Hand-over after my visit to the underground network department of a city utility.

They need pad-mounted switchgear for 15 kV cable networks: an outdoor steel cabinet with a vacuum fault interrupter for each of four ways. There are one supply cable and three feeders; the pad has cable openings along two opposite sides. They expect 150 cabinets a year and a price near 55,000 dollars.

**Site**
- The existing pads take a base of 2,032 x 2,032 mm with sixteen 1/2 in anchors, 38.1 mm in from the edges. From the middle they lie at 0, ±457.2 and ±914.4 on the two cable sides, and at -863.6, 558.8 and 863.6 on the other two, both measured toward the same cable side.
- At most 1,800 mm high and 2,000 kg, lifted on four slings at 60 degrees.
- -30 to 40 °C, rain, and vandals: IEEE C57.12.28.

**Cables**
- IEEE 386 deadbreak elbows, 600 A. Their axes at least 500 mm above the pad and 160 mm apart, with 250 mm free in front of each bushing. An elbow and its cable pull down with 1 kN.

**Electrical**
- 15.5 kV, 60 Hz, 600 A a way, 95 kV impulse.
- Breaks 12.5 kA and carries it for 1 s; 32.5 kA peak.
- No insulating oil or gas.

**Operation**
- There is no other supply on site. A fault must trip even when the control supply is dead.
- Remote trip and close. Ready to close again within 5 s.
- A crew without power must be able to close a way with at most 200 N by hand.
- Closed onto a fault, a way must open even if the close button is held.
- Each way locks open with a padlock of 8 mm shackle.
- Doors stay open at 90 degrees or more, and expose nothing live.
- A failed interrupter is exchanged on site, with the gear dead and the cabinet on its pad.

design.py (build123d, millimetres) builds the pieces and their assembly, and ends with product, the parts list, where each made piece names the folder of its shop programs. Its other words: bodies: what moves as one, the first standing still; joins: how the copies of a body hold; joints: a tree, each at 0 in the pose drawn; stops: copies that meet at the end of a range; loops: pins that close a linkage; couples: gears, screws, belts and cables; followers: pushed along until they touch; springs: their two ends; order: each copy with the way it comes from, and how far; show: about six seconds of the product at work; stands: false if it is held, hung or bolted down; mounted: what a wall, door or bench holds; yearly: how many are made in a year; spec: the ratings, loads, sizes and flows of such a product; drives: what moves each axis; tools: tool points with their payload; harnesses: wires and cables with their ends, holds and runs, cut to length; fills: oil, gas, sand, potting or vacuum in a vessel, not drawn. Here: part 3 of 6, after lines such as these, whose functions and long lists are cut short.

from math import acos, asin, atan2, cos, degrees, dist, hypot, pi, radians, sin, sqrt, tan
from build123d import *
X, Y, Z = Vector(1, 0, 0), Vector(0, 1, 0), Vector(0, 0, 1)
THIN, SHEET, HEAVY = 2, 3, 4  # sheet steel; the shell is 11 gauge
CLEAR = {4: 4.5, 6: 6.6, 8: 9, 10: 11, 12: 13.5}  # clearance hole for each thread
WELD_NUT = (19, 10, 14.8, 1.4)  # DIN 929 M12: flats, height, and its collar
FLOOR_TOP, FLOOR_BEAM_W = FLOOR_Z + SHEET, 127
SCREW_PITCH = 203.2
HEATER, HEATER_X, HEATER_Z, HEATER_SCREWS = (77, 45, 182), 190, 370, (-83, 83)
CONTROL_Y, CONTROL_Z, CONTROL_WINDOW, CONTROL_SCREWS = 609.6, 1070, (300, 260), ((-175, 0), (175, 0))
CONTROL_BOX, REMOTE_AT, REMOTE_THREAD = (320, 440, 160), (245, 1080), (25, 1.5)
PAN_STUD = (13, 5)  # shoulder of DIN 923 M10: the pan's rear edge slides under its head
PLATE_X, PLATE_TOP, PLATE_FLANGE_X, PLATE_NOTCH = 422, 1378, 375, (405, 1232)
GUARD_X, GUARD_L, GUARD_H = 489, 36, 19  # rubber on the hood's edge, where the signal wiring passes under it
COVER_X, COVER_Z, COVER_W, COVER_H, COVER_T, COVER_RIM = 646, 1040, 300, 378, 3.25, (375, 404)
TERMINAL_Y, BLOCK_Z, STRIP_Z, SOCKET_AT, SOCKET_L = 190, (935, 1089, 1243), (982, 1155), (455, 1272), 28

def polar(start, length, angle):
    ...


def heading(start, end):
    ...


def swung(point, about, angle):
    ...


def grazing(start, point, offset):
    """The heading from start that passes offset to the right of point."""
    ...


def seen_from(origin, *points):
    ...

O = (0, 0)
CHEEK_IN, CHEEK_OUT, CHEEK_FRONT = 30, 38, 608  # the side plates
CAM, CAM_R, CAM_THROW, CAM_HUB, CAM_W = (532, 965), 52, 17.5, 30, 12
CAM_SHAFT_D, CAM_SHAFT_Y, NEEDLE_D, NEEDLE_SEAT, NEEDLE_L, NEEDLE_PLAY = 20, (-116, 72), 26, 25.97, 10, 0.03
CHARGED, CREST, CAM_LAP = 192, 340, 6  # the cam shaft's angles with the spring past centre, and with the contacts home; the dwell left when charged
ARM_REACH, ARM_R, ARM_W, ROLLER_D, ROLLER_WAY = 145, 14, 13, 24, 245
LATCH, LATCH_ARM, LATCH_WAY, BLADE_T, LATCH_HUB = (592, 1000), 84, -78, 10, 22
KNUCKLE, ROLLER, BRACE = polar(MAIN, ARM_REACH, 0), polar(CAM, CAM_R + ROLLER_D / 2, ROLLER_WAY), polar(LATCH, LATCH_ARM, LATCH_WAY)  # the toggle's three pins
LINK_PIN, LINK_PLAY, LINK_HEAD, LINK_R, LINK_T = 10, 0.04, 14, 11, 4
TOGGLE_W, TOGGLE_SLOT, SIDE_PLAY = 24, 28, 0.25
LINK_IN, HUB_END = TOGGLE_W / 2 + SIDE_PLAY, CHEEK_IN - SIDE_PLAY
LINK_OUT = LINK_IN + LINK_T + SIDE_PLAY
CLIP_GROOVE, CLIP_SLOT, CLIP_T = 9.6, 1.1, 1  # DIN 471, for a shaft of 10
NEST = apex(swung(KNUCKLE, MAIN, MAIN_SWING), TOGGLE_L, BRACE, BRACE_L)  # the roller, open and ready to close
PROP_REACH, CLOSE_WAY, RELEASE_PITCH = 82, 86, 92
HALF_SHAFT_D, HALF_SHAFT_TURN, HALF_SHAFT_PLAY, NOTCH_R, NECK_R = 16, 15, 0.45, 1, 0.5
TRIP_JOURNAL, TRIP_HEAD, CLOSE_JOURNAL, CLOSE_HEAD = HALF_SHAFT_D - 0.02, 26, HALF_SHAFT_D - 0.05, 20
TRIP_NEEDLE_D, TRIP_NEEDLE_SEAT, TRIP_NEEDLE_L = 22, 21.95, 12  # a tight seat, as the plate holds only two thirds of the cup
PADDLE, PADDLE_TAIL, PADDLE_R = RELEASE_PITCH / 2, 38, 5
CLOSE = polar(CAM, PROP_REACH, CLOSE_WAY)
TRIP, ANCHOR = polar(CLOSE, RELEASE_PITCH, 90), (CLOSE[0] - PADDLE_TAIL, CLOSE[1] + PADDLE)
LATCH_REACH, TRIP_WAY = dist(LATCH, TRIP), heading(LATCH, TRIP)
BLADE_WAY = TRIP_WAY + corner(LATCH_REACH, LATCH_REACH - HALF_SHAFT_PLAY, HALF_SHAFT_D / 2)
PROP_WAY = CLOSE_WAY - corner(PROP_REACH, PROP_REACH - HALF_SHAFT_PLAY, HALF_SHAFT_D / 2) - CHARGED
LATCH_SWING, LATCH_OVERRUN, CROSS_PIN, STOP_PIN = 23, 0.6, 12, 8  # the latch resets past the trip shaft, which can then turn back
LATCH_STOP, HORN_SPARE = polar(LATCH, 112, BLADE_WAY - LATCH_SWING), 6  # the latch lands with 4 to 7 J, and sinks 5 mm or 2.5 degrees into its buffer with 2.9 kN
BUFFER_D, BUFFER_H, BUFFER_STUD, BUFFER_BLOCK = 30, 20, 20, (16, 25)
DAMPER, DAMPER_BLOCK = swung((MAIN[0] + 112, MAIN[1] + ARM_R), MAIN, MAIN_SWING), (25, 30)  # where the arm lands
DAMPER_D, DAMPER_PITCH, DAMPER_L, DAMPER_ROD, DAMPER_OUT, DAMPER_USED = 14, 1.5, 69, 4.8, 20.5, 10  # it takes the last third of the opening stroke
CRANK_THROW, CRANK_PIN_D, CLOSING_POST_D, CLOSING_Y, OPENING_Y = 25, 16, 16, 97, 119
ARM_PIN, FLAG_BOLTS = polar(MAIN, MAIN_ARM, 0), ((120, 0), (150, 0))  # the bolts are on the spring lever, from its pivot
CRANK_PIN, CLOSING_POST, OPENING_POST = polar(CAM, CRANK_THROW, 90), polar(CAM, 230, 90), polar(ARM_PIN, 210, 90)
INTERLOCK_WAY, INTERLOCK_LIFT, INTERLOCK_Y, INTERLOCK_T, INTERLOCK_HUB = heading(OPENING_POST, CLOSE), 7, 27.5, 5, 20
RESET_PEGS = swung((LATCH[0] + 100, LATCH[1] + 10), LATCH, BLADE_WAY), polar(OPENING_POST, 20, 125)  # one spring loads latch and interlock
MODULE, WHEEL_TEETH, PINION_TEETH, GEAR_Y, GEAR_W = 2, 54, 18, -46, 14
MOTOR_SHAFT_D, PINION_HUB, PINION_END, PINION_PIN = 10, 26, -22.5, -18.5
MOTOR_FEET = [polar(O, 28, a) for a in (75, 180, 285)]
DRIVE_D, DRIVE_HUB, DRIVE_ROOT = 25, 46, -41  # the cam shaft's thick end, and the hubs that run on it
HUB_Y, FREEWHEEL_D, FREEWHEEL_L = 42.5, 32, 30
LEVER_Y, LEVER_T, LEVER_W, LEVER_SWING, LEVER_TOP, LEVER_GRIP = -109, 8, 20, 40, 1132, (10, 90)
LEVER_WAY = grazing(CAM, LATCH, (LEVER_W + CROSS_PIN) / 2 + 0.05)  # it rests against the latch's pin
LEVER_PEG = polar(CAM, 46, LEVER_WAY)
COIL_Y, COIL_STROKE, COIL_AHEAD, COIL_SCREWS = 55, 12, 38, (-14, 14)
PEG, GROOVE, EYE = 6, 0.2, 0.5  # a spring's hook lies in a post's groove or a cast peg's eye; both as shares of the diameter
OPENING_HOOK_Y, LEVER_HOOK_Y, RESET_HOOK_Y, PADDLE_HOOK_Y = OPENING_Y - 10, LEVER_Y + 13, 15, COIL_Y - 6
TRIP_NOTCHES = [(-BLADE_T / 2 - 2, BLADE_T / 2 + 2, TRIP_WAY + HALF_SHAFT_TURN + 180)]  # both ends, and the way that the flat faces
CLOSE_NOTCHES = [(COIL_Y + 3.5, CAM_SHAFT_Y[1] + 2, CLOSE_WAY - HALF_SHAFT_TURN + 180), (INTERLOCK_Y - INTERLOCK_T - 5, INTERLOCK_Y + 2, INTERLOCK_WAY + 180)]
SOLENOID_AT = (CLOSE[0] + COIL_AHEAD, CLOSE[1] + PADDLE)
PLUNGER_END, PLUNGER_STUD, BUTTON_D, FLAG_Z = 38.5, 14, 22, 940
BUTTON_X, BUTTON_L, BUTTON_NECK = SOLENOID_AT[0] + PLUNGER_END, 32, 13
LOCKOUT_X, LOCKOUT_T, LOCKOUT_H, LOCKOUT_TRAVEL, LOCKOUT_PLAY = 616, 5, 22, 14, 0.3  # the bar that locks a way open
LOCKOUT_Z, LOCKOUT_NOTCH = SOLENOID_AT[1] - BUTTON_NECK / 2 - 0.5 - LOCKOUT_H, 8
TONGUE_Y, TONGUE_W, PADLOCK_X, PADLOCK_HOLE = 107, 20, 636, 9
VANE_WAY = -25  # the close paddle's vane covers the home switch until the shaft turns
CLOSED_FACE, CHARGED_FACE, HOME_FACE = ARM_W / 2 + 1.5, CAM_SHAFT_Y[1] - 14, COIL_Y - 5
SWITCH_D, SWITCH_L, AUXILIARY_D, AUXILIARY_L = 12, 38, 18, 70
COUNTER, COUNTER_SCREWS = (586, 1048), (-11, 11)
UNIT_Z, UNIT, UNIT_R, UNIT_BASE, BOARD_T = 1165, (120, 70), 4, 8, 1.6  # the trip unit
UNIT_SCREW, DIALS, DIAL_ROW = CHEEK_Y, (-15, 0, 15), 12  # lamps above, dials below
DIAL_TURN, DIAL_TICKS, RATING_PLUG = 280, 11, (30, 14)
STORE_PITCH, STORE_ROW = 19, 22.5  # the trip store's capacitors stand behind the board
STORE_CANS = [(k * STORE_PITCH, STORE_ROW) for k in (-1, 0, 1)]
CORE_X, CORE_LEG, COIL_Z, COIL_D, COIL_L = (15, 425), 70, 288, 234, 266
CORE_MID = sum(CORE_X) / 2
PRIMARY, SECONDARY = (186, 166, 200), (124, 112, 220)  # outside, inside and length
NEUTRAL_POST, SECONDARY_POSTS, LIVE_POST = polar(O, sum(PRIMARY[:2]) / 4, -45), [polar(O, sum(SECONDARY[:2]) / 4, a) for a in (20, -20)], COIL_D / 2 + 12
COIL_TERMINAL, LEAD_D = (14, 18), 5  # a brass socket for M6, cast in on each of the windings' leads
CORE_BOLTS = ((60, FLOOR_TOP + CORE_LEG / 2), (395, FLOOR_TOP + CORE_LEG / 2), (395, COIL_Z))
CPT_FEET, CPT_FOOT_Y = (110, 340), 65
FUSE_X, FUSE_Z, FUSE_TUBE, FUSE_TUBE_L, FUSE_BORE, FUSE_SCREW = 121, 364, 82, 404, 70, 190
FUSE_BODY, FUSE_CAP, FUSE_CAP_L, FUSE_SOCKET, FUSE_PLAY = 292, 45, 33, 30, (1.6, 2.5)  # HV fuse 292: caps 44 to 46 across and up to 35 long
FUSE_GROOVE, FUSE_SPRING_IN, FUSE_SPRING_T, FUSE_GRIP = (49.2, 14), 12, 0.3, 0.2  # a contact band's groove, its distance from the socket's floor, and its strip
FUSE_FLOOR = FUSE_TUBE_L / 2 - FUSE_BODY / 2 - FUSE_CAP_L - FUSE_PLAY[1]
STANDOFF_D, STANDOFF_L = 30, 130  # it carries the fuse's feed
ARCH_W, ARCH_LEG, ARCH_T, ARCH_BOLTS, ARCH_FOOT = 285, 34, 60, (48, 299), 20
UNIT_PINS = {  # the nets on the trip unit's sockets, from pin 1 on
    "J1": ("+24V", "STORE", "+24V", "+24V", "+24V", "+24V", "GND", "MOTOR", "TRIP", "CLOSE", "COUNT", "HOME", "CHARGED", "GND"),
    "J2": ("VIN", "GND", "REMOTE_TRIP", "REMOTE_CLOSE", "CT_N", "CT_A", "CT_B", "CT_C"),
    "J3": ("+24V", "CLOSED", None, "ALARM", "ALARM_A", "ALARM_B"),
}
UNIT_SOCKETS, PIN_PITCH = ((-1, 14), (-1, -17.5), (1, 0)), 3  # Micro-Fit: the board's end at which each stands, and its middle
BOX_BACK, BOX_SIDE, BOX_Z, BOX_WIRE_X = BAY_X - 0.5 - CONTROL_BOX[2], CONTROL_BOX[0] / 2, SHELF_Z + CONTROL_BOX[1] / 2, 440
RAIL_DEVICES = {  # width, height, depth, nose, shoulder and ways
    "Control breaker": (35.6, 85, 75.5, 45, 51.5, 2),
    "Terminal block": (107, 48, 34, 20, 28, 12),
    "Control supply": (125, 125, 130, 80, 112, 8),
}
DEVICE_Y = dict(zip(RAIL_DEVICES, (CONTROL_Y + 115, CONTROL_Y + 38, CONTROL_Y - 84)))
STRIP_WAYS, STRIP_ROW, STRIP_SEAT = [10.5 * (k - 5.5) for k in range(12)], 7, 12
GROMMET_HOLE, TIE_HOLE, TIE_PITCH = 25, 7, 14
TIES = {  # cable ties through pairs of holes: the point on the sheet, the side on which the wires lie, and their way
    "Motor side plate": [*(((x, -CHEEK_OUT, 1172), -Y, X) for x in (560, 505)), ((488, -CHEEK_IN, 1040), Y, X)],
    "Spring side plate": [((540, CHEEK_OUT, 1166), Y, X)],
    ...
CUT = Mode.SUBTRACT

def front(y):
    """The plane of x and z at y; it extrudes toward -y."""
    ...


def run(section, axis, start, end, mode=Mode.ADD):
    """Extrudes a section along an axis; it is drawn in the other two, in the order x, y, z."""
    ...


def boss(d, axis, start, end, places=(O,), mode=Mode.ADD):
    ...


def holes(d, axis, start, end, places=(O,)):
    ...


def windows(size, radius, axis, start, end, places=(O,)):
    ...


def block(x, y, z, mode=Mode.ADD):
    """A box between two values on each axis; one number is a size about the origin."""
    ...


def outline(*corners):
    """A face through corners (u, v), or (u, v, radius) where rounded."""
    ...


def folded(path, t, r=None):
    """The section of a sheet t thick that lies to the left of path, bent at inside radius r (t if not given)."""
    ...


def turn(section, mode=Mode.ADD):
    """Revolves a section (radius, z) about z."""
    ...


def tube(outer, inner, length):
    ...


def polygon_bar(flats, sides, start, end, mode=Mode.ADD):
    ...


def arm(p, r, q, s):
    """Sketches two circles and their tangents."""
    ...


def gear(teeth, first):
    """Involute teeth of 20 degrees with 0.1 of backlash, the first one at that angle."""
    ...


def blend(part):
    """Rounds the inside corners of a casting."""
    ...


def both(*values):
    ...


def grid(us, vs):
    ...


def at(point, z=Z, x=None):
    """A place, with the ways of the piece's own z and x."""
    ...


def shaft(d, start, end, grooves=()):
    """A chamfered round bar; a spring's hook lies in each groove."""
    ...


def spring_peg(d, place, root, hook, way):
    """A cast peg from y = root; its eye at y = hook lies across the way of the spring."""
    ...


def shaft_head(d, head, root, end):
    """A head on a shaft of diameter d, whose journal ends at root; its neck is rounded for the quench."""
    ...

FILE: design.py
def make_link_pin():
    """At the knee, its long head lifts the interlock."""
    r, groove = (LINK_PIN - LINK_PLAY) / 2, -LINK_OUT - CLIP_SLOT
    with BuildPart() as part:
        shaft(2 * r, groove - 2.5, LINK_OUT + 1)
        shaft_head(2 * r, LINK_HEAD, LINK_OUT, HUB_END - 1)
        revolve(outline((CLIP_GROOVE / 2, groove), (r, groove), (r, -LINK_OUT), (CLIP_GROOVE / 2, -LINK_OUT)), Axis.Y, mode=CUT)
    return part.part


def make_roller():
    return tube(ROLLER_D, LINK_PIN, ARM_W)


def make_trip_latch():
    """A hatchet. Its bowed arm holds the brace links and its blade leans on the trip shaft with 490 N; once tripped, its rim keeps that shaft turned."""
    rim, elbow, (eye, peg) = LATCH_REACH - HALF_SHAFT_PLAY, polar(O, 50, LATCH_WAY + 18), seen_from(LATCH, BRACE, RESET_PEGS[0])
    horn, back = BLADE_WAY + LATCH_SWING + HORN_SPARE, grazing(LATCH, ANCHOR, STOP_PIN / 2 + 0.05) - LATCH_OVERRUN
    with BuildPart() as part:
        with BuildSketch(front(BLADE_T / 2)):
            edge = [(10, BLADE_WAY - 90, 0), (100, BLADE_WAY, 0), (rim + 10, BLADE_WAY, 0), (rim + 10, horn, 0), (rim - 9, horn, 2), (rim - 10, back, 3), (rim - 26, back, 5), (90, BLADE_WAY + 12, 20), (10, BLADE_WAY + 90, 0)]
            add(outline(*((*polar(O, reach, way), r) for reach, way, r in edge)))
            Circle(rim, mode=Mode.INTERSECT)
            arm(O, 8, elbow, 8)
            arm(elbow, 8, eye, 8)
        extrude(amount=BLADE_T)
        boss(LATCH_HUB, "y", -HUB_END, HUB_END)
        boss(2 * LINK_PIN, "y", -TOGGLE_W / 2, TOGGLE_W / 2, [eye])
        spring_peg(PEG, peg, 0, RESET_HOOK_Y, heading(*RESET_PEGS))
        blend(part)
        holes(CROSS_PIN + 0.1, "y", -CHEEK_IN, CHEEK_IN)
        holes(LINK_PIN, "y", -TOGGLE_W, TOGGLE_W, [eye])
    return part.part


def make_close_interlock():
    """Its finger stands before a flat of the close shaft. The knee's pin lifts it by the leg, but only when the interrupter is open and latched."""
    reach, r, (peg,) = dist(OPENING_POST, CLOSE), HALF_SHAFT_D / 2, seen_from(OPENING_POST, RESET_PEGS[1])
    finger = ((0, -7), (reach - HALF_SHAFT_PLAY, 2), (reach - HALF_SHAFT_PLAY, r), (reach + 5, r), (reach + 5, r + 5), (0, 7))  # its lip rests on the shaft
    with BuildPart() as part:
        with BuildSketch(front(INTERLOCK_Y)):
            add(outline(*(swung(p, O, INTERLOCK_WAY) for p in finger)))
            arm(O, 5, polar(O, 100, grazing(OPENING_POST, NEST, -LINK_HEAD / 2 - 5) - INTERLOCK_LIFT), 5)
            arm(O, 7, peg, 5)
        extrude(amount=INTERLOCK_T)
        boss(INTERLOCK_HUB, "y", -HUB_END, HUB_END)
        spring_peg(PEG, peg, INTERLOCK_Y, RESET_HOOK_Y, heading(*RESET_PEGS))
        blend(part)
        holes(CROSS_PIN + 0.2, "y", -CHEEK_IN, CHEEK_IN)
    return part.part


def make_closing_cam():
    """An eccentric flank drives the roller home, and the dwell holds it there while the spring is charged again. Once tripped, the roller resets into the hollow."""
    crest, end, (nest,) = ROLLER_WAY + 360 - CREST, ROLLER_WAY - CAM_LAP - CHARGED, seen_from(CAM, swung(NEST, CAM, -CHARGED))
    centre, tip = polar(O, CAM_THROW, crest), polar(O, CAM_R, end)
    hollow, foot = dist(centre, nest) - CAM_R + CAM_THROW, heading(centre, nest)
    with BuildPart() as part:
        with BuildSketch(front(CAM_W / 2)):
            with BuildLine():
                CenterArc(O, CAM_R, end, crest - end)
                CenterArc(centre, CAM_R - CAM_THROW, crest, (foot - crest) % 360)
                bay = CenterArc(nest, hollow, foot + 180, (grazing(tip, nest, hollow) - foot + 90) % -360)
                Line(bay @ 1, tip)
            make_face()
        extrude(amount=CAM_W, dir=(0, -1, 0))
        boss(CAM_HUB, "y", -HUB_END, HUB_END)
        holes(CAM_SHAFT_D, "y", -CHEEK_IN, CHEEK_IN)
        holes(6, "x", -CAM_HUB / 2, CAM_HUB / 2, [(18, 0)])
        blend(part)
    return part.part


def make_cam_shaft():
    with BuildPart() as part:
        shaft(CAM_SHAFT_D, *CAM_SHAFT_Y)
        shaft(DRIVE_D, CAM_SHAFT_Y[0], DRIVE_ROOT - 1)
        shaft_head(CAM_SHAFT_D, DRIVE_D, DRIVE_ROOT, DRIVE_ROOT - 3)
        holes(6, "x", -15, 15, [(18, 0), (HUB_Y + 8, 0)])
        holes(8, "y", CAM_SHAFT_Y[0], CAM_SHAFT_Y[0] + 20)
    return part.part


def make_spring_crank():
    """Its prop lands on the close shaft just past dead centre."""
    tip, face = PROP_REACH - HALF_SHAFT_PLAY, CAM_SHAFT_Y[1]
    with BuildPart() as part:
        with BuildSketch(front(face)):
            arm(O, 18, (0, CRANK_THROW), 14)
            add(outline(*(swung(p, O, PROP_WAY) for p in ((0, -16), (tip - 2, -9), (tip, 0), (tip - 12, 0), (0, 12)))))
        extrude(amount=12)
        boss(CAM_HUB, "y", HUB_Y, face)
        holes(CAM_SHAFT_D, "y", HUB_Y, face)
        holes(CRANK_PIN_D, "y", HUB_Y, face, [(0, CRANK_THROW)])
        holes(6, "x", -CAM_HUB / 2, CAM_HUB / 2, [(HUB_Y + 8, 0)])
        blend(part)
    return part.part


def spring_post(d, start, end, *grooves):
    """Ground for a press fit in a hole of d."""
    with BuildPart() as part:
        shaft(round(1.004 * d, 2), start, end, grooves)
    return part.part


def make_crank_pin():
    return spring_post(CRANK_PIN_D, CAM_SHAFT_Y[1] - 12, CLOSING_Y + 10, CLOSING_Y)


def make_closing_post():
    return spring_post(CLOSING_POST_D, -CHEEK_OUT, CLOSING_Y + 10, CLOSING_Y)


def make_opening_post():
    return spring_post(CROSS_PIN, -CHEEK_OUT, OPENING_HOOK_Y + 10, OPENING_HOOK_Y)


def make_latch_pin():
    """Its outer end stops the charging lever both ways."""
    return spring_post(CROSS_PIN, LEVER_Y - LEVER_T / 2 - 1, CHEEK_OUT)


def make_spring_anchor():
    return spring_post(STOP_PIN, LEVER_HOOK_Y - 8, PADDLE_HOOK_Y + 8, LEVER_HOOK_Y, *both(PADDLE_HOOK_Y))


def make_damper_block():
    """Its underside is the open stop."""
    with BuildPart() as part:
        block(DAMPER_BLOCK[0], 2 * CHEEK_IN, (0, DAMPER_BLOCK[1]))
        holes(DAMPER_D, "z", 0, DAMPER_BLOCK[1])  # tapped M14 x 1.5
    return part.part


def make_buffer_block():
    t, height = BUFFER_BLOCK
    with BuildPart() as part:
        block(height, 2 * CHEEK_IN, (-t, 0))
        holes(8, "z", -t, 0)  # tapped M8
    return part.part


def half_shaft(d, head, side, end, notches):
    """A latch shaft with a head at one end, cut away to its middle at each notch."""
    shaft(d, *sorted((-side * (CHEEK_OUT + 2), side * end)))
    shaft_head(d, head, -side * CHEEK_OUT, -side * (CHEEK_OUT + 4))
    for start, stop, way in notches:
        with BuildSketch(Plane(spot(O), x_dir=Y, z_dir=spot(polar(O, 1, way - 90)))) as notch:
            add(outline((start, 0, NOTCH_R), (stop, 0, NOTCH_R), (stop, HALF_SHAFT_D), (start, HALF_SHAFT_D)))
        extrude(notch.sketch, amount=HALF_SHAFT_D, both=True, mode=CUT)
    holes(4, "x", -10, 10, [(side * (CHEEK_OUT + 7), 0)])


def make_trip_shaft():
    with BuildPart() as part:
        half_shaft(TRIP_JOURNAL, TRIP_HEAD, -1, COIL_Y + 4, TRIP_NOTCHES)
    return part.part


def make_close_shaft():
    with BuildPart() as part:
        half_shaft(CLOSE_JOURNAL, CLOSE_HEAD, 1, CAM_SHAFT_Y[1], CLOSE_NOTCHES)
    return part.part


def make_paddle(vane=False):
    hub = CHEEK_OUT + 0.2 - COIL_Y
    with BuildPart() as part:
        with BuildSketch(front(3)):
            arm(O, 7, (0, PADDLE - 8), 3)
            arm((0, PADDLE - 8), 3, (0, PADDLE), PADDLE_R)
            arm(O, 4, (-PADDLE_TAIL, 0), 4)
            if vane:
                arm(O, 4, polar(O, PADDLE_TAIL, VANE_WAY), PADDLE_R)
        extrude(amount=6)
        boss(24, "y", hub, 3)
        holes(HALF_SHAFT_D, "y", hub, 3)
        spring_peg(PEG, (-PADDLE_TAIL, 0), 0, PADDLE_HOOK_Y - COIL_Y, 90)
        holes(4, "x", -12, 12, [(CHEEK_OUT + 7 - COIL_Y, 0)])
    return part.part


def make_gear_wheel():
    with BuildPart() as part:
        run(gear(WHEEL_TEETH, 180 / WHEEL_TEETH), "y", GEAR_Y + HUB_Y - GEAR_W, GEAR_Y + HUB_Y)
        boss(DRIVE_HUB, "y", -FREEWHEEL_L, 0)
        holes(FREEWHEEL_D - 0.02, "y", -FREEWHEEL_L, 0)
    return part.part


def make_pinion():
    with BuildPart() as part:
        run(gear(PINION_TEETH, 0), "y", -GEAR_W - 1, 1)
        boss(PINION_HUB, "y", PINION_END, 0)
        holes(MOTOR_SHAFT_D, "y", PINION_END, 1)
        holes(4, "x", -PINION_HUB, PINION_HUB, [(PINION_PIN, 0)])
    return part.part


def make_charging_lever():
    """Its rounded grip stands in the cover's pocket, with 25 for gloved fingers beside and behind it."""
    (grip, length), reach = LEVER_GRIP, COVER_X - 1 - LEVER_W / 2 - CAM[0]
    top = LEVER_TOP - length - CAM[1]
    elbow, (peg,) = (reach, reach * tan(radians(LEVER_WAY))), seen_from(CAM, LEVER_PEG)
    inner, outer = -HUB_Y - FREEWHEEL_L - 0.5 - LEVER_Y, CAM_SHAFT_Y[0] + 0.5 - LEVER_Y
    with BuildPart() as part:
        with BuildSketch(front(LEVER_T / 2)):
            arm(O, LEVER_W / 2, elbow, LEVER_W / 2)
            arm(elbow, LEVER_W / 2, (reach, top), LEVER_W / 2)
            arm(O, 8, polar(O, dist(CAM, LATCH) + 2, grazing(CAM, LATCH, -8.05 - CROSS_PIN / 2) + LEVER_SWING), 8)  # the horn ends the stroke
        extrude(amount=LEVER_T)
        boss(DRIVE_HUB, "y", outer, inner)
        spring_peg(PEG, peg, 0, LEVER_HOOK_Y - LEVER_Y, heading(LEVER_PEG, ANCHOR))
        blend(part)
        with BuildPart() as handle:
            block((reach - LEVER_W / 2 - 1, reach + LEVER_W / 2 + 1), grip, (top, top + length))
            fillet(handle.edges(), 4.5)
        holes(DRIVE_D + 0.1, "y", outer, inner)
        holes(FREEWHEEL_D - 0.02, "y", inner - FREEWHEEL_L, inner)
    return part.part


def make_charge_flag():
    with BuildPart() as part:
        run(folded([(72, -20), (72, 0), (-14, 0)], THIN), "z", -14, 14)
        holes(CLEAR[8], "y", -THIN, 0)
    return part.part


def make_button(locked_at):
    """The lockout bar enters its groove where it is pressed in by so much."""
    r, neck = BUTTON_D / 2, BUTTON_NECK / 2
    start, end = (LOCKOUT_X + locked_at - BUTTON_X + d for d in (-LOCKOUT_PLAY, LOCKOUT_T + LOCKOUT_PLAY))
    collar = [(r, 0), (r, start), (neck, start)] if locked_at else [(neck, 0)]
    with BuildPart() as part:
        turn(outline(O, *collar, (neck, end), (r, end), (r, BUTTON_L, 2), (0, BUTTON_L)))
        holes(6, "z", 0, PLUNGER_STUD + 4)  # tapped M6
    return part.part


def make_lockout_bar():
    """It slides only while the trip button is pressed. It then holds that in, and blocks the close button and with it the close coil; a padlock goes through tongue and staple."""
    reach, tongue = COVER_X - 1 - LOCKOUT_X, [TONGUE_Y + d for d in both(TONGUE_W / 2)]
    with BuildPart() as part:
        block((0, LOCKOUT_T), (-COIL_Y, tongue[0]), (0, LOCKOUT_H))
        run(folded([(0, reach), O, (reach, 0)], LOCKOUT_T), "y", *tongue)
        fillet(part.edges().filter_by(Axis.Z).group_by(Axis.X)[-1], 4)
        block((0, LOCKOUT_T), (tongue[0] - LOCKOUT_T, tongue[0]), (0, 2 * LOCKOUT_T + 1), CUT)  # bend relief
        holes(BUTTON_D + 2, "x", 0, LOCKOUT_T, grid(both(COIL_Y), [SOLENOID_AT[1] - LOCKOUT_Z]))
        for y in (-CHEEK_OUT, CHEEK_IN):  # it straddles the side plates, and the spring side plate ends its travel
            spare = 2 * (y < 0)
            block((0, LOCKOUT_T), (y - spare, y + CHEEK_OUT - CHEEK_IN + LOCKOUT_TRAVEL + spare), (0, LOCKOUT_NOTCH), CUT)
        holes(PADLOCK_HOLE, "z", 0, LOCKOUT_T, [(PADLOCK_X - LOCKOUT_X, TONGUE_Y)])
    return part.part


def make_lockout_staple():
    locked, root, tip = TONGUE_Y - LOCKOUT_TRAVEL, CHEEK_FRONT - 22, COVER_X - 1
    near, far = locked - TONGUE_W / 2, TONGUE_Y + TONGUE_W / 2
    corners = ((root, CHEEK_OUT, 0), (LOCKOUT_X - 2, CHEEK_OUT, 0), (LOCKOUT_X - 2, near, 4), (tip, near, 4), (tip, far, 4), (root, far, 30))
    with BuildPart() as part:
        run(outline(*((x - PADLOCK_X, y - locked, r) for x, y, r in corners)), "z", -LOCKOUT_T, 0)
        holes(PADLOCK_HOLE, "z", -LOCKOUT_T, 0)
    return part.part


def grooved(place, d):
    return place, (1 - 2 * GROOVE) * d, 0


def eyed(place, d=PEG):
    return place, d, EYE * d


# Tension springs: outside diameter, wire, and what each hook lies on
SPRINGS = {
    "Closing spring": (45, 6, grooved(CRANK_PIN, CRANK_PIN_D), grooved(CLOSING_POST, CLOSING_POST_D)),  # 440 N let down, 1,080 N charged: 37 J for 21 J of work and 8 J lost
    "Opening spring": (32, 4.5, eyed(ARM_PIN, CROSS_PIN), grooved(OPENING_POST, CROSS_PIN)),  # 650 N closed, 415 N open: 40 N m against 24 of air and bellows
    "Reset spring": (14, 1.5, *map(eyed, RESET_PEGS)),  # 17 N latched, 43 N tripped
    "Lever spring": (14, 1.6, eyed(LEVER_PEG), grooved(ANCHOR, STOP_PIN)),
    "Paddle spring": (11, 0.8, eyed(polar(CLOSE, PADDLE_TAIL, 180)), grooved(ANCHOR, STOP_PIN)),
}
# Active coils and free length
COILS = {"Closing spring": (17.5, 186), "Opening spring": (20, 152), "Reset spring": (40, 87), "Lever spring": (50, 106), "Paddle spring": (16, 34), "Contact spring": (4.5, 56)}


def hook_reach(spring, seat):
    """From the middle of a post or peg to the middle of the wire in the hook's crown."""
    (d, wire), (_, peg, eye) = SPRINGS[spring][:2], seat
    r = (d - wire) / 2
    return 0.05 + (r - eye / 2 - sqrt((r - wire / 2) ** 2 - (peg**2 - eye**2) / 4) if eye else (peg + wire) / 2)


def make_tension_spring(name):
    d, wire, first, second = SPRINGS[name]
    r, length = (d - wire) / 2, dist(first[0], second[0]) + hook_reach(name, first) + hook_reach(name, second)
    with BuildPart() as part:
        boss(d, "z", 2 * r, length - 2 * r)
        holes(d - 2 * wire, "z", 0, length)
        for end, s in ((0, 1), (length, -1)):
            root, bend = (s * r, 0, end + s * (2 * r + wire)), (s * r, 0, end + s * r)
            with BuildLine():
                Line(root, bend)
                ThreePointArc(bend, (0, 0, end), (-s * r, 0, end + s * r))
            with BuildSketch(Plane(root)):
                Circle(0.49 * wire)
            sweep()
        block(2 * d, 2 * d, (0, length), Mode.INTERSECT)
    return part.part


def unit_half(depth, mouths=()):
    """A shallow box on z = 0, open upward, with a pillar round each screw and a mouth for the plugs in either end."""
    screws = grid(both(UNIT_SCREW), [0])
    with BuildSketch() as plan:
        RectangleRounded(*UNIT, UNIT_R)
    with BuildPart() as half:
        run(plan.sketch, "z", 0, 2)
        with BuildSketch(Plane.XY.offset(2)) as walls:
            add(plan.sketch)
            RectangleRounded(UNIT[0] - 4, UNIT[1] - 4, UNIT_R - 2, mode=CUT)
            with Locations(*screws):
                Circle(4)
                Circle(CLEAR[4] / 2, mode=CUT)
        extrude(walls.sketch, amount=depth - 2, taper=1)
        holes(CLEAR[4], "z", 0, 2, screws)
        fillet(half.faces().filter_by(Axis.Z).group_by(Axis.Z)[1].edges(), 0.5)
        for s, mouth in zip((-1, 1), mouths):
            run(outline((-mouth / 2, 4, 1), (mouth / 2, 4, 1), (mouth / 2 + 0.5, depth), (-mouth / 2 - 0.5, depth)), "x", *sorted((s * (UNIT[0] / 2 - 3), s * UNIT[0] / 2)), CUT)
    return half.part


def make_trip_unit_base():
    with BuildPart() as part:
        add(unit_half(UNIT_BASE - BOARD_T))
        windows((len(STORE_CANS) * STORE_PITCH, STORE_PITCH), 9, "z", 0, 2, [(0, STORE_ROW)])  # it steadies the capacitors
    return part.part


def make_trip_unit_lid():
    dials = grid(DIALS, [-DIAL_ROW])
    with BuildPart() as part:
        add(unit_half(16, mouths=(16, 58)))
        holes(5, "z", 0, 2, grid(DIALS, [DIAL_ROW]))  # lamps
        holes(7.5, "z", 0, 2, dials)
        windows((12, 8), 1, "z", 0, 2, [(-RATING_PLUG[0], RATING_PLUG[1])])
        with BuildSketch():
            with Locations(*dials), PolarLocations(5.75, DIAL_TICKS, 90 - DIAL_TURN / 2, DIAL_TURN, endpoint=True):
                Rectangle(1.5, 0.6)
        extrude(amount=0.3, taper=10, mode=CUT)
    return part.part


def make_trip_board():
    with BuildPart() as part:
        with BuildSketch():
            RectangleRounded(*UNIT, UNIT_R)
        extrude(amount=BOARD_T)
        holes(CLEAR[4], "z", 0, BOARD_T, grid(both(UNIT_SCREW), [0]))
        for pins, (s, y) in zip(UNIT_PINS.values(), UNIT_SOCKETS):  # the sockets' pegs
            pegs = both(PIN_PITCH * (len(pins) - 2) / 4 - 2.15) if len(pins) > 6 else [0]
            holes(3, "z", 0, BOARD_T, [(s * (UNIT[0] / 2 - 4.6), y + d) for d in pegs])
    return part.part


# ---- Bought units
def make_charging_motor():  # its feet stand on y = 0
    with BuildPart() as part:
        boss(70, "y", -62, -31)
        boss(12, "y", -31, 0, MOTOR_FEET)
        boss(26, "z", 0, 45, [(-8, -47)])
        boss(48, "z", 42, 135, [(-8, -47)])
        holes(MOTOR_SHAFT_D + 0.1, "y", -58, -31)
        holes(6, "y", -14, 0, MOTOR_FEET)
    return part.part


def make_motor_shaft():
    with BuildPart() as part:
        boss(MOTOR_SHAFT_D - 0.02, "y", -57.9, -6)
        holes(4, "x", -PINION_HUB, PINION_HUB, [(GEAR_Y + PINION_PIN + CHEEK_OUT, 0)])
    return part.part


def make_freewheel():
    return tube(FREEWHEEL_D, DRIVE_D + NEEDLE_PLAY, FREEWHEEL_L)


def make_needle_bearing():
    return tube(NEEDLE_D, CAM_SHAFT_D + NEEDLE_PLAY, NEEDLE_L)


def make_trip_bearing():
    return tube(TRIP_NEEDLE_D, HALF_SHAFT_D + NEEDLE_PLAY, TRIP_NEEDLE_L)


def make_damper():  # its front lies on z = 0
    nut = DAMPER_BLOCK[1] - DAMPER_OUT + DAMPER_USED
    with BuildPart() as part:
        boss(DAMPER_D - 3, "z", 0, DAMPER_L)
        boss(DAMPER_D, "z", 3, DAMPER_L - 6)
        for s in (-1, 1):
            block(DAMPER_D, (s * 5, s * DAMPER_D), (DAMPER_L - 5, DAMPER_L), CUT)  # spanner flats
        polygon_bar(17, 6, nut, nut + 5)  # its lock nut
        holes(DAMPER_ROD + 0.1, "z", 0, 24)
    return part.part


def make_damper_rod():
    with BuildPart() as part:
        boss(DAMPER_ROD, "z", -DAMPER_OUT, 10)
        turn(outline((0, -DAMPER_OUT), (5, -DAMPER_OUT, 1.5), (5, 5 - DAMPER_OUT), (0, 5 - DAMPER_OUT)))
    return part.part


def make_latch_buffer():  # its plate lies on z = 0
    with BuildPart() as part:
        turn(outline(O, (BUFFER_D / 2, 0), (BUFFER_D / 2, BUFFER_H, 2), (0, BUFFER_H)))
        boss(8, "z", -BUFFER_STUD, 0)
    return part.part


def make_solenoid():  # the plunger runs along x
    foot = CHEEK_OUT - COIL_Y
    with BuildPart() as part:
        block(50, (foot, 14), 36)
        block(44, (foot + 5, 14), 36, CUT)
        boss(27, "x", -22, 22)
        holes(12.2, "x", -18, 25)
        holes(4.2, "x", -25, 0)
        holes(4, "y", foot, foot + 5, grid(COIL_SCREWS, [0]))
    return part.part


def make_solenoid_plunger():
    with BuildPart() as part:
        boss(12, "x", COIL_STROKE - 18, PLUNGER_END)
        boss(6, "x", PLUNGER_END, PLUNGER_END + PLUNGER_STUD)
        boss(4, "x", PADDLE_R - COIL_AHEAD, 0)
        boss(8, "x", PADDLE_R - COIL_AHEAD, -25)
    return part.part


def make_barrel_switch(d, length):
    with BuildPart() as part:
        boss(d, "z", 2 - length, 0)
        boss(d - 3, "z", -length, 0)
    return part.part

def make_auxiliary_switch():  # with its lock nut
    nut = CLOSED_FACE - CHEEK_OUT
    with BuildPart() as part:
        add(make_barrel_switch(AUXILIARY_D, AUXILIARY_L))
        polygon_bar(24, 6, nut - 4, nut)
    return part.part


def make_thin_nut(d, flats, height):
    with BuildPart() as part:
        polygon_bar(flats, 6, 0, height)
        holes(d, "z", 0, height)
    return part.part


def make_counter():
    with BuildPart() as part:
        block((-18, 52), (0, 28), 24)
        windows((22, 9), 1, "x", 51, 52, [(14, 0)])
        holes(4, "y", 0, 6, grid(COUNTER_SCREWS, [0]))
    return part.part


def make_hat_rail(length):  # DIN rail 35 x 7.5
    with BuildPart() as part:
        run(folded([(-17.5, 6.5), (-13.5, 6.5), (-13.5, 0), (13.5, 0), (13.5, 6.5), (17.5, 6.5)], 1, 0.8), "x", -length / 2, length / 2)
    return part.part


def mouth(device, row, way):
    """Where a wire enters a device on a rail: in its upper (1) or lower (-1) row, at a way from 1 on."""
    width, height, _, nose, shoulder, ways = RAIL_DEVICES[device]
    return (way - 0.5) * width / ways - width / 2, row * (height + nose) / 4, shoulder


def din_foot(width):
    block(width, 32, (2, 7.5), CUT)
    block(width, 35.2, (6.5, 7.5), CUT)


def make_rail_device(device):
    """A case with a DIN foot; the rail's back lies on z = 0."""
    width, height, depth, nose, shoulder, ways = RAIL_DEVICES[device]
    with BuildPart() as part:
        block(width, height, (2, shoulder))
        block(width, nose, (2, depth))
        din_foot(width)
        holes(4, "z", shoulder - 5, shoulder, [mouth(device, row, way + 1)[:2] for row, way in grid((-1, 1), range(ways))])
    return part.part


def make_terminal_strip():
    with BuildPart() as part:
        block(154, 42, (2, 10))
        block(128, 28, (2, 18))
        din_foot(154)
        windows((8, 30), 1, "z", STRIP_SEAT, 18, grid(STRIP_WAYS, [0]))
        boss(6.5, "z", STRIP_SEAT, STRIP_SEAT + 3, grid(STRIP_WAYS, both(STRIP_ROW)))  # slotted screws
        windows((1, 28), 0.2, "z", STRIP_SEAT + 2, 18, grid(STRIP_WAYS, [0]))
    return part.part


def make_control_socket():
    with BuildPart() as part:
        with BuildSketch():
            RectangleRounded(60, 60, 7)
        extrude(amount=6)
        boss(52, "z", 0, SOCKET_L)
        boss(39, "z", -14, 0)
        holes(47, "z", SOCKET_L / 2, SOCKET_L)
        holes(3, "z", 6, SOCKET_L / 2, [polar(O, r, a) for r, step in ((7, 90), (16, 30)) for a in range(0, 360, step)])
        holes(CLEAR[4], "z", 0, 6, [polar(O, 33, a) for a in (45, 225)])
    return part.part


def make_remote_socket():  # it is screwed into the panel from behind
    with BuildPart() as part:
        polygon_bar(30, 6, -5, 0)
        boss(REMOTE_THREAD[0], "z", 0, 8)
        boss(23, "z", -12, 24)  # M23
        holes(19, "z", 12, 24)
        holes(1.5, "z", 6, 12, [polar(O, r, a) for r, step in ((2.5, 120), (6.5, 40)) for a in range(0, 360, step)])
    return part.part


def make_heater():
    width, depth, height = HEATER
    with BuildPart() as part:
        block(width, (-4, 0), height)
        block(width, (-depth, 0), height - 32)
        windows((5, 2 * depth - 24), 2, "z", -height, height, grid([9 * (k - 3.5) for k in range(8)], [-depth]))
        holes(CLEAR[4], "y", -4, 0, grid([0], HEATER_SCREWS))
    return part.part


# ---- Control transformer, 8,400 / 120 V, and its fuse
def make_core():
    """Both legs and one yoke; the origin is on the coil's axis."""
    x0, x1, half = CORE_X[0] - CORE_MID, CORE_X[1] - CORE_LEG - CORE_MID, CORE_LEG / 2
    with BuildPart() as part:
        block((x0, x1), CORE_LEG, (FLOOR_TOP - COIL_Z, half))
        block((x0 + CORE_LEG, x1), CORE_LEG, (FLOOR_TOP + CORE_LEG - COIL_Z, -half), CUT)
        holes(CLEAR[8], "y", -half, half, seen_from((CORE_MID, COIL_Z), CORE_BOLTS[0]))
    return part.part


def make_core_yoke():
    half = CORE_LEG / 2
    with BuildPart() as part:
        block((-CORE_LEG, 0), CORE_LEG, (FLOOR_TOP - COIL_Z, half))
        holes(CLEAR[8], "y", -half, half, seen_from((CORE_X[1], COIL_Z), *CORE_BOLTS[1:]))
    return part.part


def winding(outer, inner, length, posts):
    """A coil about its middle, with leads that reach the terminals in the resin's end face."""
    turn(outline((inner / 2, -length / 2), (outer / 2, -length / 2), (outer / 2, length / 2), (inner / 2, length / 2)))
    boss(LEAD_D, "z", 0, COIL_L / 2 - COIL_TERMINAL[1], posts)


def make_primary_winding():  # its live end comes out toward the fuse
    with BuildPart() as part:
        winding(*PRIMARY, [NEUTRAL_POST])
        boss(LEAD_D, "x", COIL_TERMINAL[1] - LIVE_POST, 2 - PRIMARY[0] / 2)
    return part.part


def make_secondary_winding():
    with BuildPart() as part:
        winding(*SECONDARY, SECONDARY_POSTS)
    return part.part


def terminal_seats():
    """On the coil: the primary's live and earthed ends, then both of the secondary's."""
    return [at((-LIVE_POST, 0, 0), -X), *(Pos(*post, COIL_L / 2) for post in (NEUTRAL_POST, *SECONDARY_POSTS))]


def make_coil_terminal():  # knurled, tapped M6
    d, length = COIL_TERMINAL
    with BuildPart() as part:
        boss(d, "z", -length, 0)
        holes(6, "z", 2 - length, 0)
    return part.part


def make_coil_body():
    windings, (d, length) = (make_primary_winding(), make_secondary_winding()), COIL_TERMINAL
    with BuildPart() as part:
        turn(outline((0, -COIL_L / 2), (COIL_D / 2, -COIL_L / 2, 6), (COIL_D / 2, COIL_L / 2, 6), (0, COIL_L / 2)))
        with BuildSketch(Plane.YZ.offset(-LIVE_POST)):  # round the live terminal
            Circle(d)
        extrude(amount=length, taper=-15)
        add(windings, mode=CUT)
        with Locations(*terminal_seats()), Locations((0, 0, -length / 2)):
            Cylinder(d / 2, length, mode=CUT)
        block(CORE_LEG + 3, (-CORE_LEG / 2 - 3, CORE_LEG / 2), COIL_L, CUT)  # it is bedded on top of the leg
    return part.part


def make_core_clamp(side):
    start, end, upright = 36 - CORE_MID, 440 - CORE_MID, 372 - CORE_MID
    with BuildPart() as part:
        run(folded([(0, CORE_LEG), O, (48, 0)], SHEET), "x", start, end)
        run(outline((upright, CORE_LEG), (end, CORE_LEG), (end, 276, 4), (end - 22, 270, 20), (upright, 218)), "y", 0, SHEET)
        holes(CLEAR[8], "y", 0, SHEET, seen_from((CORE_MID, FLOOR_TOP), *CORE_BOLTS))
        holes(16, "y", 0, SHEET, [(end - 19, 246)])  # for a lifting hook
        holes(CLEAR[10], "z", 0, SHEET, grid([x - CORE_MID for x in CPT_FEET], [CPT_FOOT_Y - CORE_LEG / 2]))
        if side < 0:
            mirror(about=Plane.XZ, mode=Mode.REPLACE)
    return part.part


def make_fuse_support():
    seat = FUSE_Z - FUSE_TUBE / 2 - FLOOR_TOP
    top, deck, roof, right = seat + 5, seat - 24, seat - 56, ARCH_W - ARCH_LEG
    with BuildPart() as part:
        inside = [(62, 0), (62, ARCH_FOOT), (ARCH_LEG, ARCH_FOOT, 3), (ARCH_LEG, roof - 32, 12), (ARCH_LEG + 36, roof, 20), (right - 36, roof, 20), (right, roof - 32, 12), (right, 0)]
        outside = [(314, 0), (314, ARCH_FOOT), (ARCH_W, ARCH_FOOT, 3), (ARCH_W, deck, 6), (232, deck, 8), (228, top), (150, top), (146, deck, 8), (54, deck, 8), (46, top), (0, top)]
        run(outline(O, *inside, *outside), "y", -ARCH_T / 2, ARCH_T / 2)
        holes(FUSE_TUBE + 0.1, "x", 0, ARCH_W, [(0, FUSE_Z - FLOOR_TOP)])
        holes(CLEAR[8], "z", 0, ARCH_FOOT, grid(ARCH_BOLTS, [0]))
    return part.part


def make_fuse_tube():
    with BuildPart() as part:
        boss(FUSE_TUBE, "x", -FUSE_TUBE_L / 2, FUSE_TUBE_L / 2)
        holes(FUSE_BORE, "x", -FUSE_TUBE_L / 2, FUSE_TUBE_L / 2)
        holes(CLEAR[6], "y", 0, FUSE_TUBE, grid(both(FUSE_SCREW), [0]))
        holes(15, "y", FUSE_TUBE / 2 - 1, FUSE_TUBE, grid(both(FUSE_SCREW), [0]))
    return part.part


def make_fuse_contact():
    """A socket with a groove for its contact spring. Its screw is also the terminal, and draws it out by the hole in its end.."""
    groove = FUSE_FLOOR + FUSE_SPRING_IN
    with BuildPart() as part:
        boss(FUSE_BORE - 0.3, "z", 2, FUSE_FLOOR)
        boss(FUSE_GROOVE[0] + 6.8, "z", FUSE_FLOOR, FUSE_FLOOR + FUSE_SOCKET)
        holes(FUSE_CAP + FUSE_PLAY[0], "z", FUSE_FLOOR, FUSE_FLOOR + FUSE_SOCKET)
        chamfer(part.edges().group_by(Axis.Z)[-1].sort_by(SortBy.LENGTH)[0], 1.5)
        holes(FUSE_GROOVE[0], "z", groove, groove + FUSE_GROOVE[1])
        holes(6, "y", FUSE_BORE / 2 - 15, FUSE_BORE / 2, [(0, FUSE_TUBE_L / 2 - FUSE_SCREW)])
        holes(6, "z", 2, 15)
    return part.part


def make_fuse_spring():
    """An arched band, cut to length and sprung into its groove; it grips caps of 44 to 46."""
    floor, width = FUSE_GROOVE[0] / 2, FUSE_GROOVE[1]
    with BuildPart() as part:
        turn(folded([(floor, 0.1), (FUSE_CAP / 2 - FUSE_GRIP, width / 2), (floor, width - 0.1)], FUSE_SPRING_T, 6))
        block((0, floor), 2, (0, width), CUT)
    return part.part


def make_lead_standoff():
    with BuildPart() as part:
        boss(STANDOFF_D, "z", 0, STANDOFF_L)
        holes(10, "z", 0, 22)
    return part.part


def make_fuse():
    with BuildPart() as part:
        boss(FUSE_CAP, "x", -FUSE_BODY / 2 - FUSE_CAP_L, FUSE_BODY / 2 + FUSE_CAP_L)
        boss(53, "x", -FUSE_BODY / 2, FUSE_BODY / 2)
    return part.part


# ---- Standard parts
PITCH = {4: 0.7, 6: 1, 8: 1.25, 10: 1.5, 12: 1.75, 16: 2}
FLANGED = {6: (10, 6.6, 14.2, 1.1), 8: (13, 8.1, 18, 1.2), 10: (15, 9.2, 22.3, 1.5), 12: (16, 11.5, 26.6, 1.8)}  # flats, height, flange, its edge
SPRUNG = {6: (10, 4, 14, 1.5), 10: (16, 6.4, 23, 2.5), 12: (18, 7.5, 29, 3)}  # flats, head, washer, its thickness when pressed flat


def flanged_hexagon(d, height):
    flats, _, flange, edge = FLANGED[d]
    turn(outline(O, (flange / 2, 0), (flange / 2, edge), (0.6 * flats, 2 * edge), (0, 2 * edge)))
    polygon_bar(flats, 6, 0, height)


def make_flange_bolt(d, length):
    with BuildPart() as part:
        flanged_hexagon(d, FLANGED[d][1])
        boss(d, "z", -length, 0)
    return part.part


def make_sprung_bolt(d, length, washer=None):
    flats, head, usual, t = SPRUNG[d]
    with BuildPart() as part:
        boss(washer or usual, "z", 0, t)
        polygon_bar(flats, 6, t, t + head)
        boss(d, "z", -length, 0)
    return part.part


def make_flange_nut(d):
    with BuildPart() as part:
        flanged_hexagon(d, d)
        holes(d, "z", 0, d)
    return part.part


def make_cap_screw(d, length):
    with BuildPart() as part:
        boss(1.5 * d + 1, "z", 0, d)
        boss(d, "z", -length, 0)
        polygon_bar(d - 1, 6, 0.45 * d, d, CUT)
    return part.part


def make_roof_screw():
    seal, top = 2.5, 5.8  # 1 of steel on 2 of rubber, squeezed by a quarter
    with BuildPart() as part:
        turn(outline(O, (8, 0), (8, seal), (5.25, seal), (5.25, top, 2.6), (0, top)))
        boss(6, "z", seal - 35, 0)
        polygon_bar(4, 6, top - 2.1, top, CUT)
        boss(1.6, "z", 0, top - 0.3)  # the pin keeps a common key out
    return part.part


def make_shoulder_screw():
    with BuildPart() as part:
        turn(outline((0, -11), (3, -11), (3, 0), (4, 0), (4, 6), (6.5, 6), (6.5, 11.5), (0, 11.5)))
        polygon_bar(4, 6, 8, 11.5, CUT)
    return part.part


def make_pan_stud():
    d, length = PAN_STUD
    with BuildPart() as part:
        turn(outline((0, -13.5), (5, -13.5), (5, 0), (d / 2, 0), (d / 2, length), (10, length), (10, length + 4.6, 1), (0, length + 4.6)))
        block(20, 2.5, (length + 2.3, length + 4.6), CUT)
    return part.part


def make_weld_nut():
    flats, height, collar, sunk = WELD_NUT
    with BuildPart() as part:
        polygon_bar(flats, 6, 0, height - sunk)
        boss(collar, "z", -sunk, 0)
        holes(12, "z", -sunk, height)
    return part.part


def make_dowel(d, length):
    with BuildPart() as part:
        boss(d, "z", 0, length)
        chamfer(part.edges().filter_by(GeomType.CIRCLE), 0.6)
    return part.part


def make_circlip():
    r = CLIP_GROOVE / 2
    with BuildPart() as part:
        boss(2 * r + 3, "z", 0, CLIP_T, [(0, 0.3)])
        boss(3.4, "z", 0, CLIP_T, grid(both(2.7), [-r - 1]))
        holes(1.5, "z", 0, CLIP_T, grid(both(2.7), [-r - 1]))
        holes(2 * r, "z", 0, CLIP_T)
        block(2.4, (-2 * r, 0), (0, CLIP_T), CUT)
    return part.part


def make_spring_pin(d, length):
    return tube(d, 0.6 * d, length)


def make_bush(bore, outer, length, flange, t):
    with BuildPart() as part:
        boss(flange, "z", 0, t)
        boss(outer + 0.05, "z", t - length, 0)  # r7
        holes(bore + 0.04, "z", t - length, t)
    return part.part


def make_grommet(sheet, bore):
    """It sits in a sheet that lies on z = 0.."""
    groove, t = GROMMET_HOLE / 2, 3
    lip = groove + t / 2
    with BuildPart() as part:
        turn(outline((bore / 2, -t, 1), (lip, -t, 2), (lip, 0), (groove, 0), (groove, sheet), (lip, sheet), (lip, sheet + t, 2), (bore / 2, sheet + t, 1)))
    return part.part


def make_edge_guard():
    """It is pushed onto a sheet's edge at z = 0, and its lips are drawn into the sheet that they grip."""
    half, lip = THIN / 2, THIN / 2 - 0.3
    side = [(half, 0, 0), (half, GUARD_H - 6, 0), (lip, GUARD_H - 4, 0), (lip, GUARD_H, 0), (half + 2, GUARD_H, 1.5), (half + 2, -3, 2.5)]
    with BuildPart() as part:
        run(outline(*side, *((-y, z, r) for y, z, r in reversed(side))), "x", *both(GUARD_L / 2))
    return part.part


# ---- Assembly: where each copy goes, the way it comes in, and what holds it
PLACES, BODIES = {}, {"cabinet": []}
JOINS, JOINTS, STOPS, LOOPS, COUPLES, FOLLOWERS, HOOKED, DRIVES, FILLS, HARNESSES = ([] for _ in range(10))


def spot(p, y=0):
    """The mechanism's point (x, z), at y."""
    return p[0], y, p[1]


def listed(things):
    return things if isinstance(things, list) else [things]


class Bench:
    """A run of assembly steps, at the right (side 1) or left (-1) end and in the way at y."""

    def __init__(self, name="", side=1, y=0, tag=""):
        self.name, self.side, self.y, self.tag, self.steps = name, side, y, tag, []

    def aside(self, name):
        """A sub-assembly that is built first."""
        return Bench(self.named(name), self.side, self.y, self.tag)

    def end(self, side, y=0, tag=""):
        """The same run of steps, carried on at another end or way."""
        other = Bench(self.name, side, y, tag)
        other.steps = self.steps
        return other

    def named(self, name):
        return f"{self.tag} {name}".strip() if name else "cabinet"

    def way(self, v):
        x, y, z = v
        return [round(v, 4) + 0 for v in (self.side * x, self.side * y, z)]

    def point(self, p):
        x, y, z = self.way(p)
        return [x, round(y + self.y, 4), z]

    def place(self, piece, place, body=None, **joins):
        PLACES.setdefault(piece, []).append(Pos(0, self.y, 0) * Rot(0, 0, 90 - 90 * self.side) * place)
        copy = f"{piece}-{len(PLACES[piece])}"
        if body:
            BODIES.setdefault(self.named(body), []).append(copy)
        JOINS.extend([copy, other, kind] for kind, others in joins.items() for other in listed(others))
        return copy

    def step(self, copies, *moves):
        """Moves lead from the copies' place outward; a word says how a soft piece is put on."""
        step = {"put": list(copies)}
        if moves and isinstance(moves[0], str):
            step["in_place"] = moves[0]
        elif len(moves) == 1:
            step |= {"from": self.way(moves[0].normalized()), "travel": round(moves[0].length, 1)}
        elif moves:
            step["path"] = [self.way(move) for move in moves]
        self.steps.append(step)

    def fit(self, piece, places, *moves, body=None, **joins):
        copies = [self.place(piece, place, body, **joins) for place in listed(places)]
        self.step(copies, *moves)
        return copies if isinstance(places, list) else copies[0]

    def screw(self, piece, points, way, *moves, body=None, **joins):
        """Screws or nuts, with their heads toward way."""
        return self.fit(piece, [at(p, way) for p in points], *(moves or [way * 60]), body=body, **joins)

    def mount(self, group, *moves):
        self.steps.append({"group": group.name, "steps": group.steps})
        self.step(["@" + group.name], *moves)

    def joint(self, name, kind, on, point, axis, span=None, after=None, **more):
        """The joint has the name of the body that it moves."""
        joint = {"name": self.named(name), "type": kind, "on": self.named(on), "moves": self.named(name), "at": self.point(point), "axis": self.way(axis), **more}
        if span:
            joint["range"] = [round(v, 2) for v in span]
        if after:
            joint["after"] = {self.named(first): value for first, value in after.items()}
        JOINTS.append(joint)

    def stop(self, joint, value, *between):
        STOPS.append({"joint": self.named(joint), "at": round(value, 2), "between": between})

    def loop(self, first, second, point, axis, along=None):
        slot = {"type": "slot", "along": self.way(along)} if along else {}
        LOOPS.append({"between": [self.named(first), self.named(second)], "at": self.point(point), "axis": self.way(axis), **slot})

    def follow(self, joint, toward, *between):
        FOLLOWERS.append({"joint": self.named(joint), "between": between, "toward": toward})

    def hook(self, copy, first, start, second, end):
        HOOKED.append({"copy": copy, "from": [self.named(first), self.point(start)], "to": [self.named(second), self.point(end)]})

    def spring(self, name, y, first, second=None, turned=0):
        """Hooks a tension spring from the body first to the second, or to its post on the frame."""
        seat, (post, *_) = SPRINGS[name][2:]
        start, end = Vector(spot(swung(seat[0], post, turned), y)), Vector(spot(post, y))
        way = (end - start).normalized()
        move = Y * (25 if y > 0 else -25) if abs(y) > CHEEK_IN else Y.cross(way) * 200
        self.hook(self.fit(name, at(start - way * hook_reach(name, seat), way, Y.cross(way)), move), first, start, second, end)


def last(piece, back=0):
    """The copy that was placed last, or so many before it."""
    return f"{piece}-{len(PLACES[piece]) - back}"


class Harness:
    """Wires that are laid after the last copy of a piece. Points are those of its bench."""

    def __init__(self, bench, name, after):
        self.bench, self.ends, self.holds, self.runs, self.wires, self.cables = bench, {}, {}, [], [], []
        HARNESSES.append({"name": bench.named(name), "after": last(after), "ends": self.ends, "holds": self.holds, "runs": self.runs, "wires": self.wires, "cables": self.cables})

    def end(self, name, copy, by, points, out, row=None, **more):
        """Several points are the places of its pins, from 1 on."""
        points = [self.bench.point(p) for p in listed(points)]
        more |= {"pins": {str(k): p for k, p in enumerate(points, 1)}} if len(points) > 1 else {}
        more |= {"row": self.bench.way(row)} if row else {}
        self.ends[name] = {"on": copy, "by": by, "at": [round(sum(c) / len(c), 2) for c in zip(*points)], "out": self.bench.way(out), **more}

    def ferrules(self, name, copy, place, row, ways, **more):
        self.end(name, copy, "ferrule", [(place * Pos(mouth(copy.rpartition("-")[0], row, way))).position for way in ways], X, **more)

    def hold(self, name, point, along, **by):
        self.holds[name] = {**by, "at": self.bench.point(point), "along": self.bench.way(along)}

    def ties(self, copy, bundle, **numbers):
        """Names some of a sheet's ties; bundle is the diameter of what they hold."""
        for name, k in numbers.items():
            point, side, along = TIES[copy.rpartition("-")[0]][k]
            self.hold(name, Vector(point) + side * bundle / 2, along, tie=copy)

    def row(self, name, copy, bundle, numbers, dressed=True):
        """A straight run along ties of an even row, which are named by their numbers."""
        self.ties(copy, bundle, **{f"{name}{k}": k for k in numbers})
        for a, b in zip(numbers, numbers[1:]):
            self.run(f"{name}{a}", round(SCREW_PITCH + 3), f"{name}{b}", dressed=dressed)

    def run(self, *via, **more):
        self.runs.append({"via": [self.bench.point(v) if isinstance(v, tuple) else v for v in via], **more})

    def wire(self, size, amps, *links):
        """Each link is a net, its colour and its two pins."""
        self.wires.extend([net, start, end, f"{size} {colour}", amps] for net, colour, start, end in links)

    def cable(self, kind, d, start, end, *cores):
        self.cables.append({"kind": kind, "d": d, "from": start, "to": end, "cores": [[net, str(a), str(b), *more] for net, a, b, *more in cores]})


# Supplies and loads
#   8.4 kV, 0.1 A: the source's first phase, through the 1 A fuse to the transformer; its other end is earthed (fuse feed, primary lead).
#     It is taken ahead of the source's interrupter, so that there is power to close that.
#   120 V, 7 A: the transformer, through the 10 A breaker to both heaters and the 24 V supply (mains wiring, box wiring).
#   24 V, 4 x 5 A: the supply, by an isolated output and a pair of wires for each way, to its top block and trip unit (24 V wiring).
#   Trip unit J1: motor 2.5 A or close coil 4 A, trip coil from the store, counter, and the switches for charged and home (mechanism wiring).
#     The motor runs only while the close shaft is home, and a remote command gives one pulse: a held button or contact closes once.
#   Trip unit J2: supply, remote trip and close from the socket, and 1 A from each current sensor, which alone can power a trip (sensor wiring).
#   Trip unit J3: one pole of the auxiliary switch, and a latched contact for tripped; with the other pole it goes to strips and socket (signal wiring).
#   Each socket is plugged to a second one in the barrier, where the utility connects from the cable bay (remote lead).
#   Earth: cables of 120 mm2 join both ground buses (ground link), and each to its bushing panel (panel bond) and to a side wall (shell bond);
#     a strap joins each door to its jamb (door strap), and a wire the sensors' star point to its interrupter (star earth).
def block_place(level):
    return at((PLATE_X, -TERMINAL_Y, BLOCK_Z[level]), X, Z)


def device_place(device):
    return at((BOX_BACK + THIN, DEVICE_Y[device], CONTROL_Z), X)
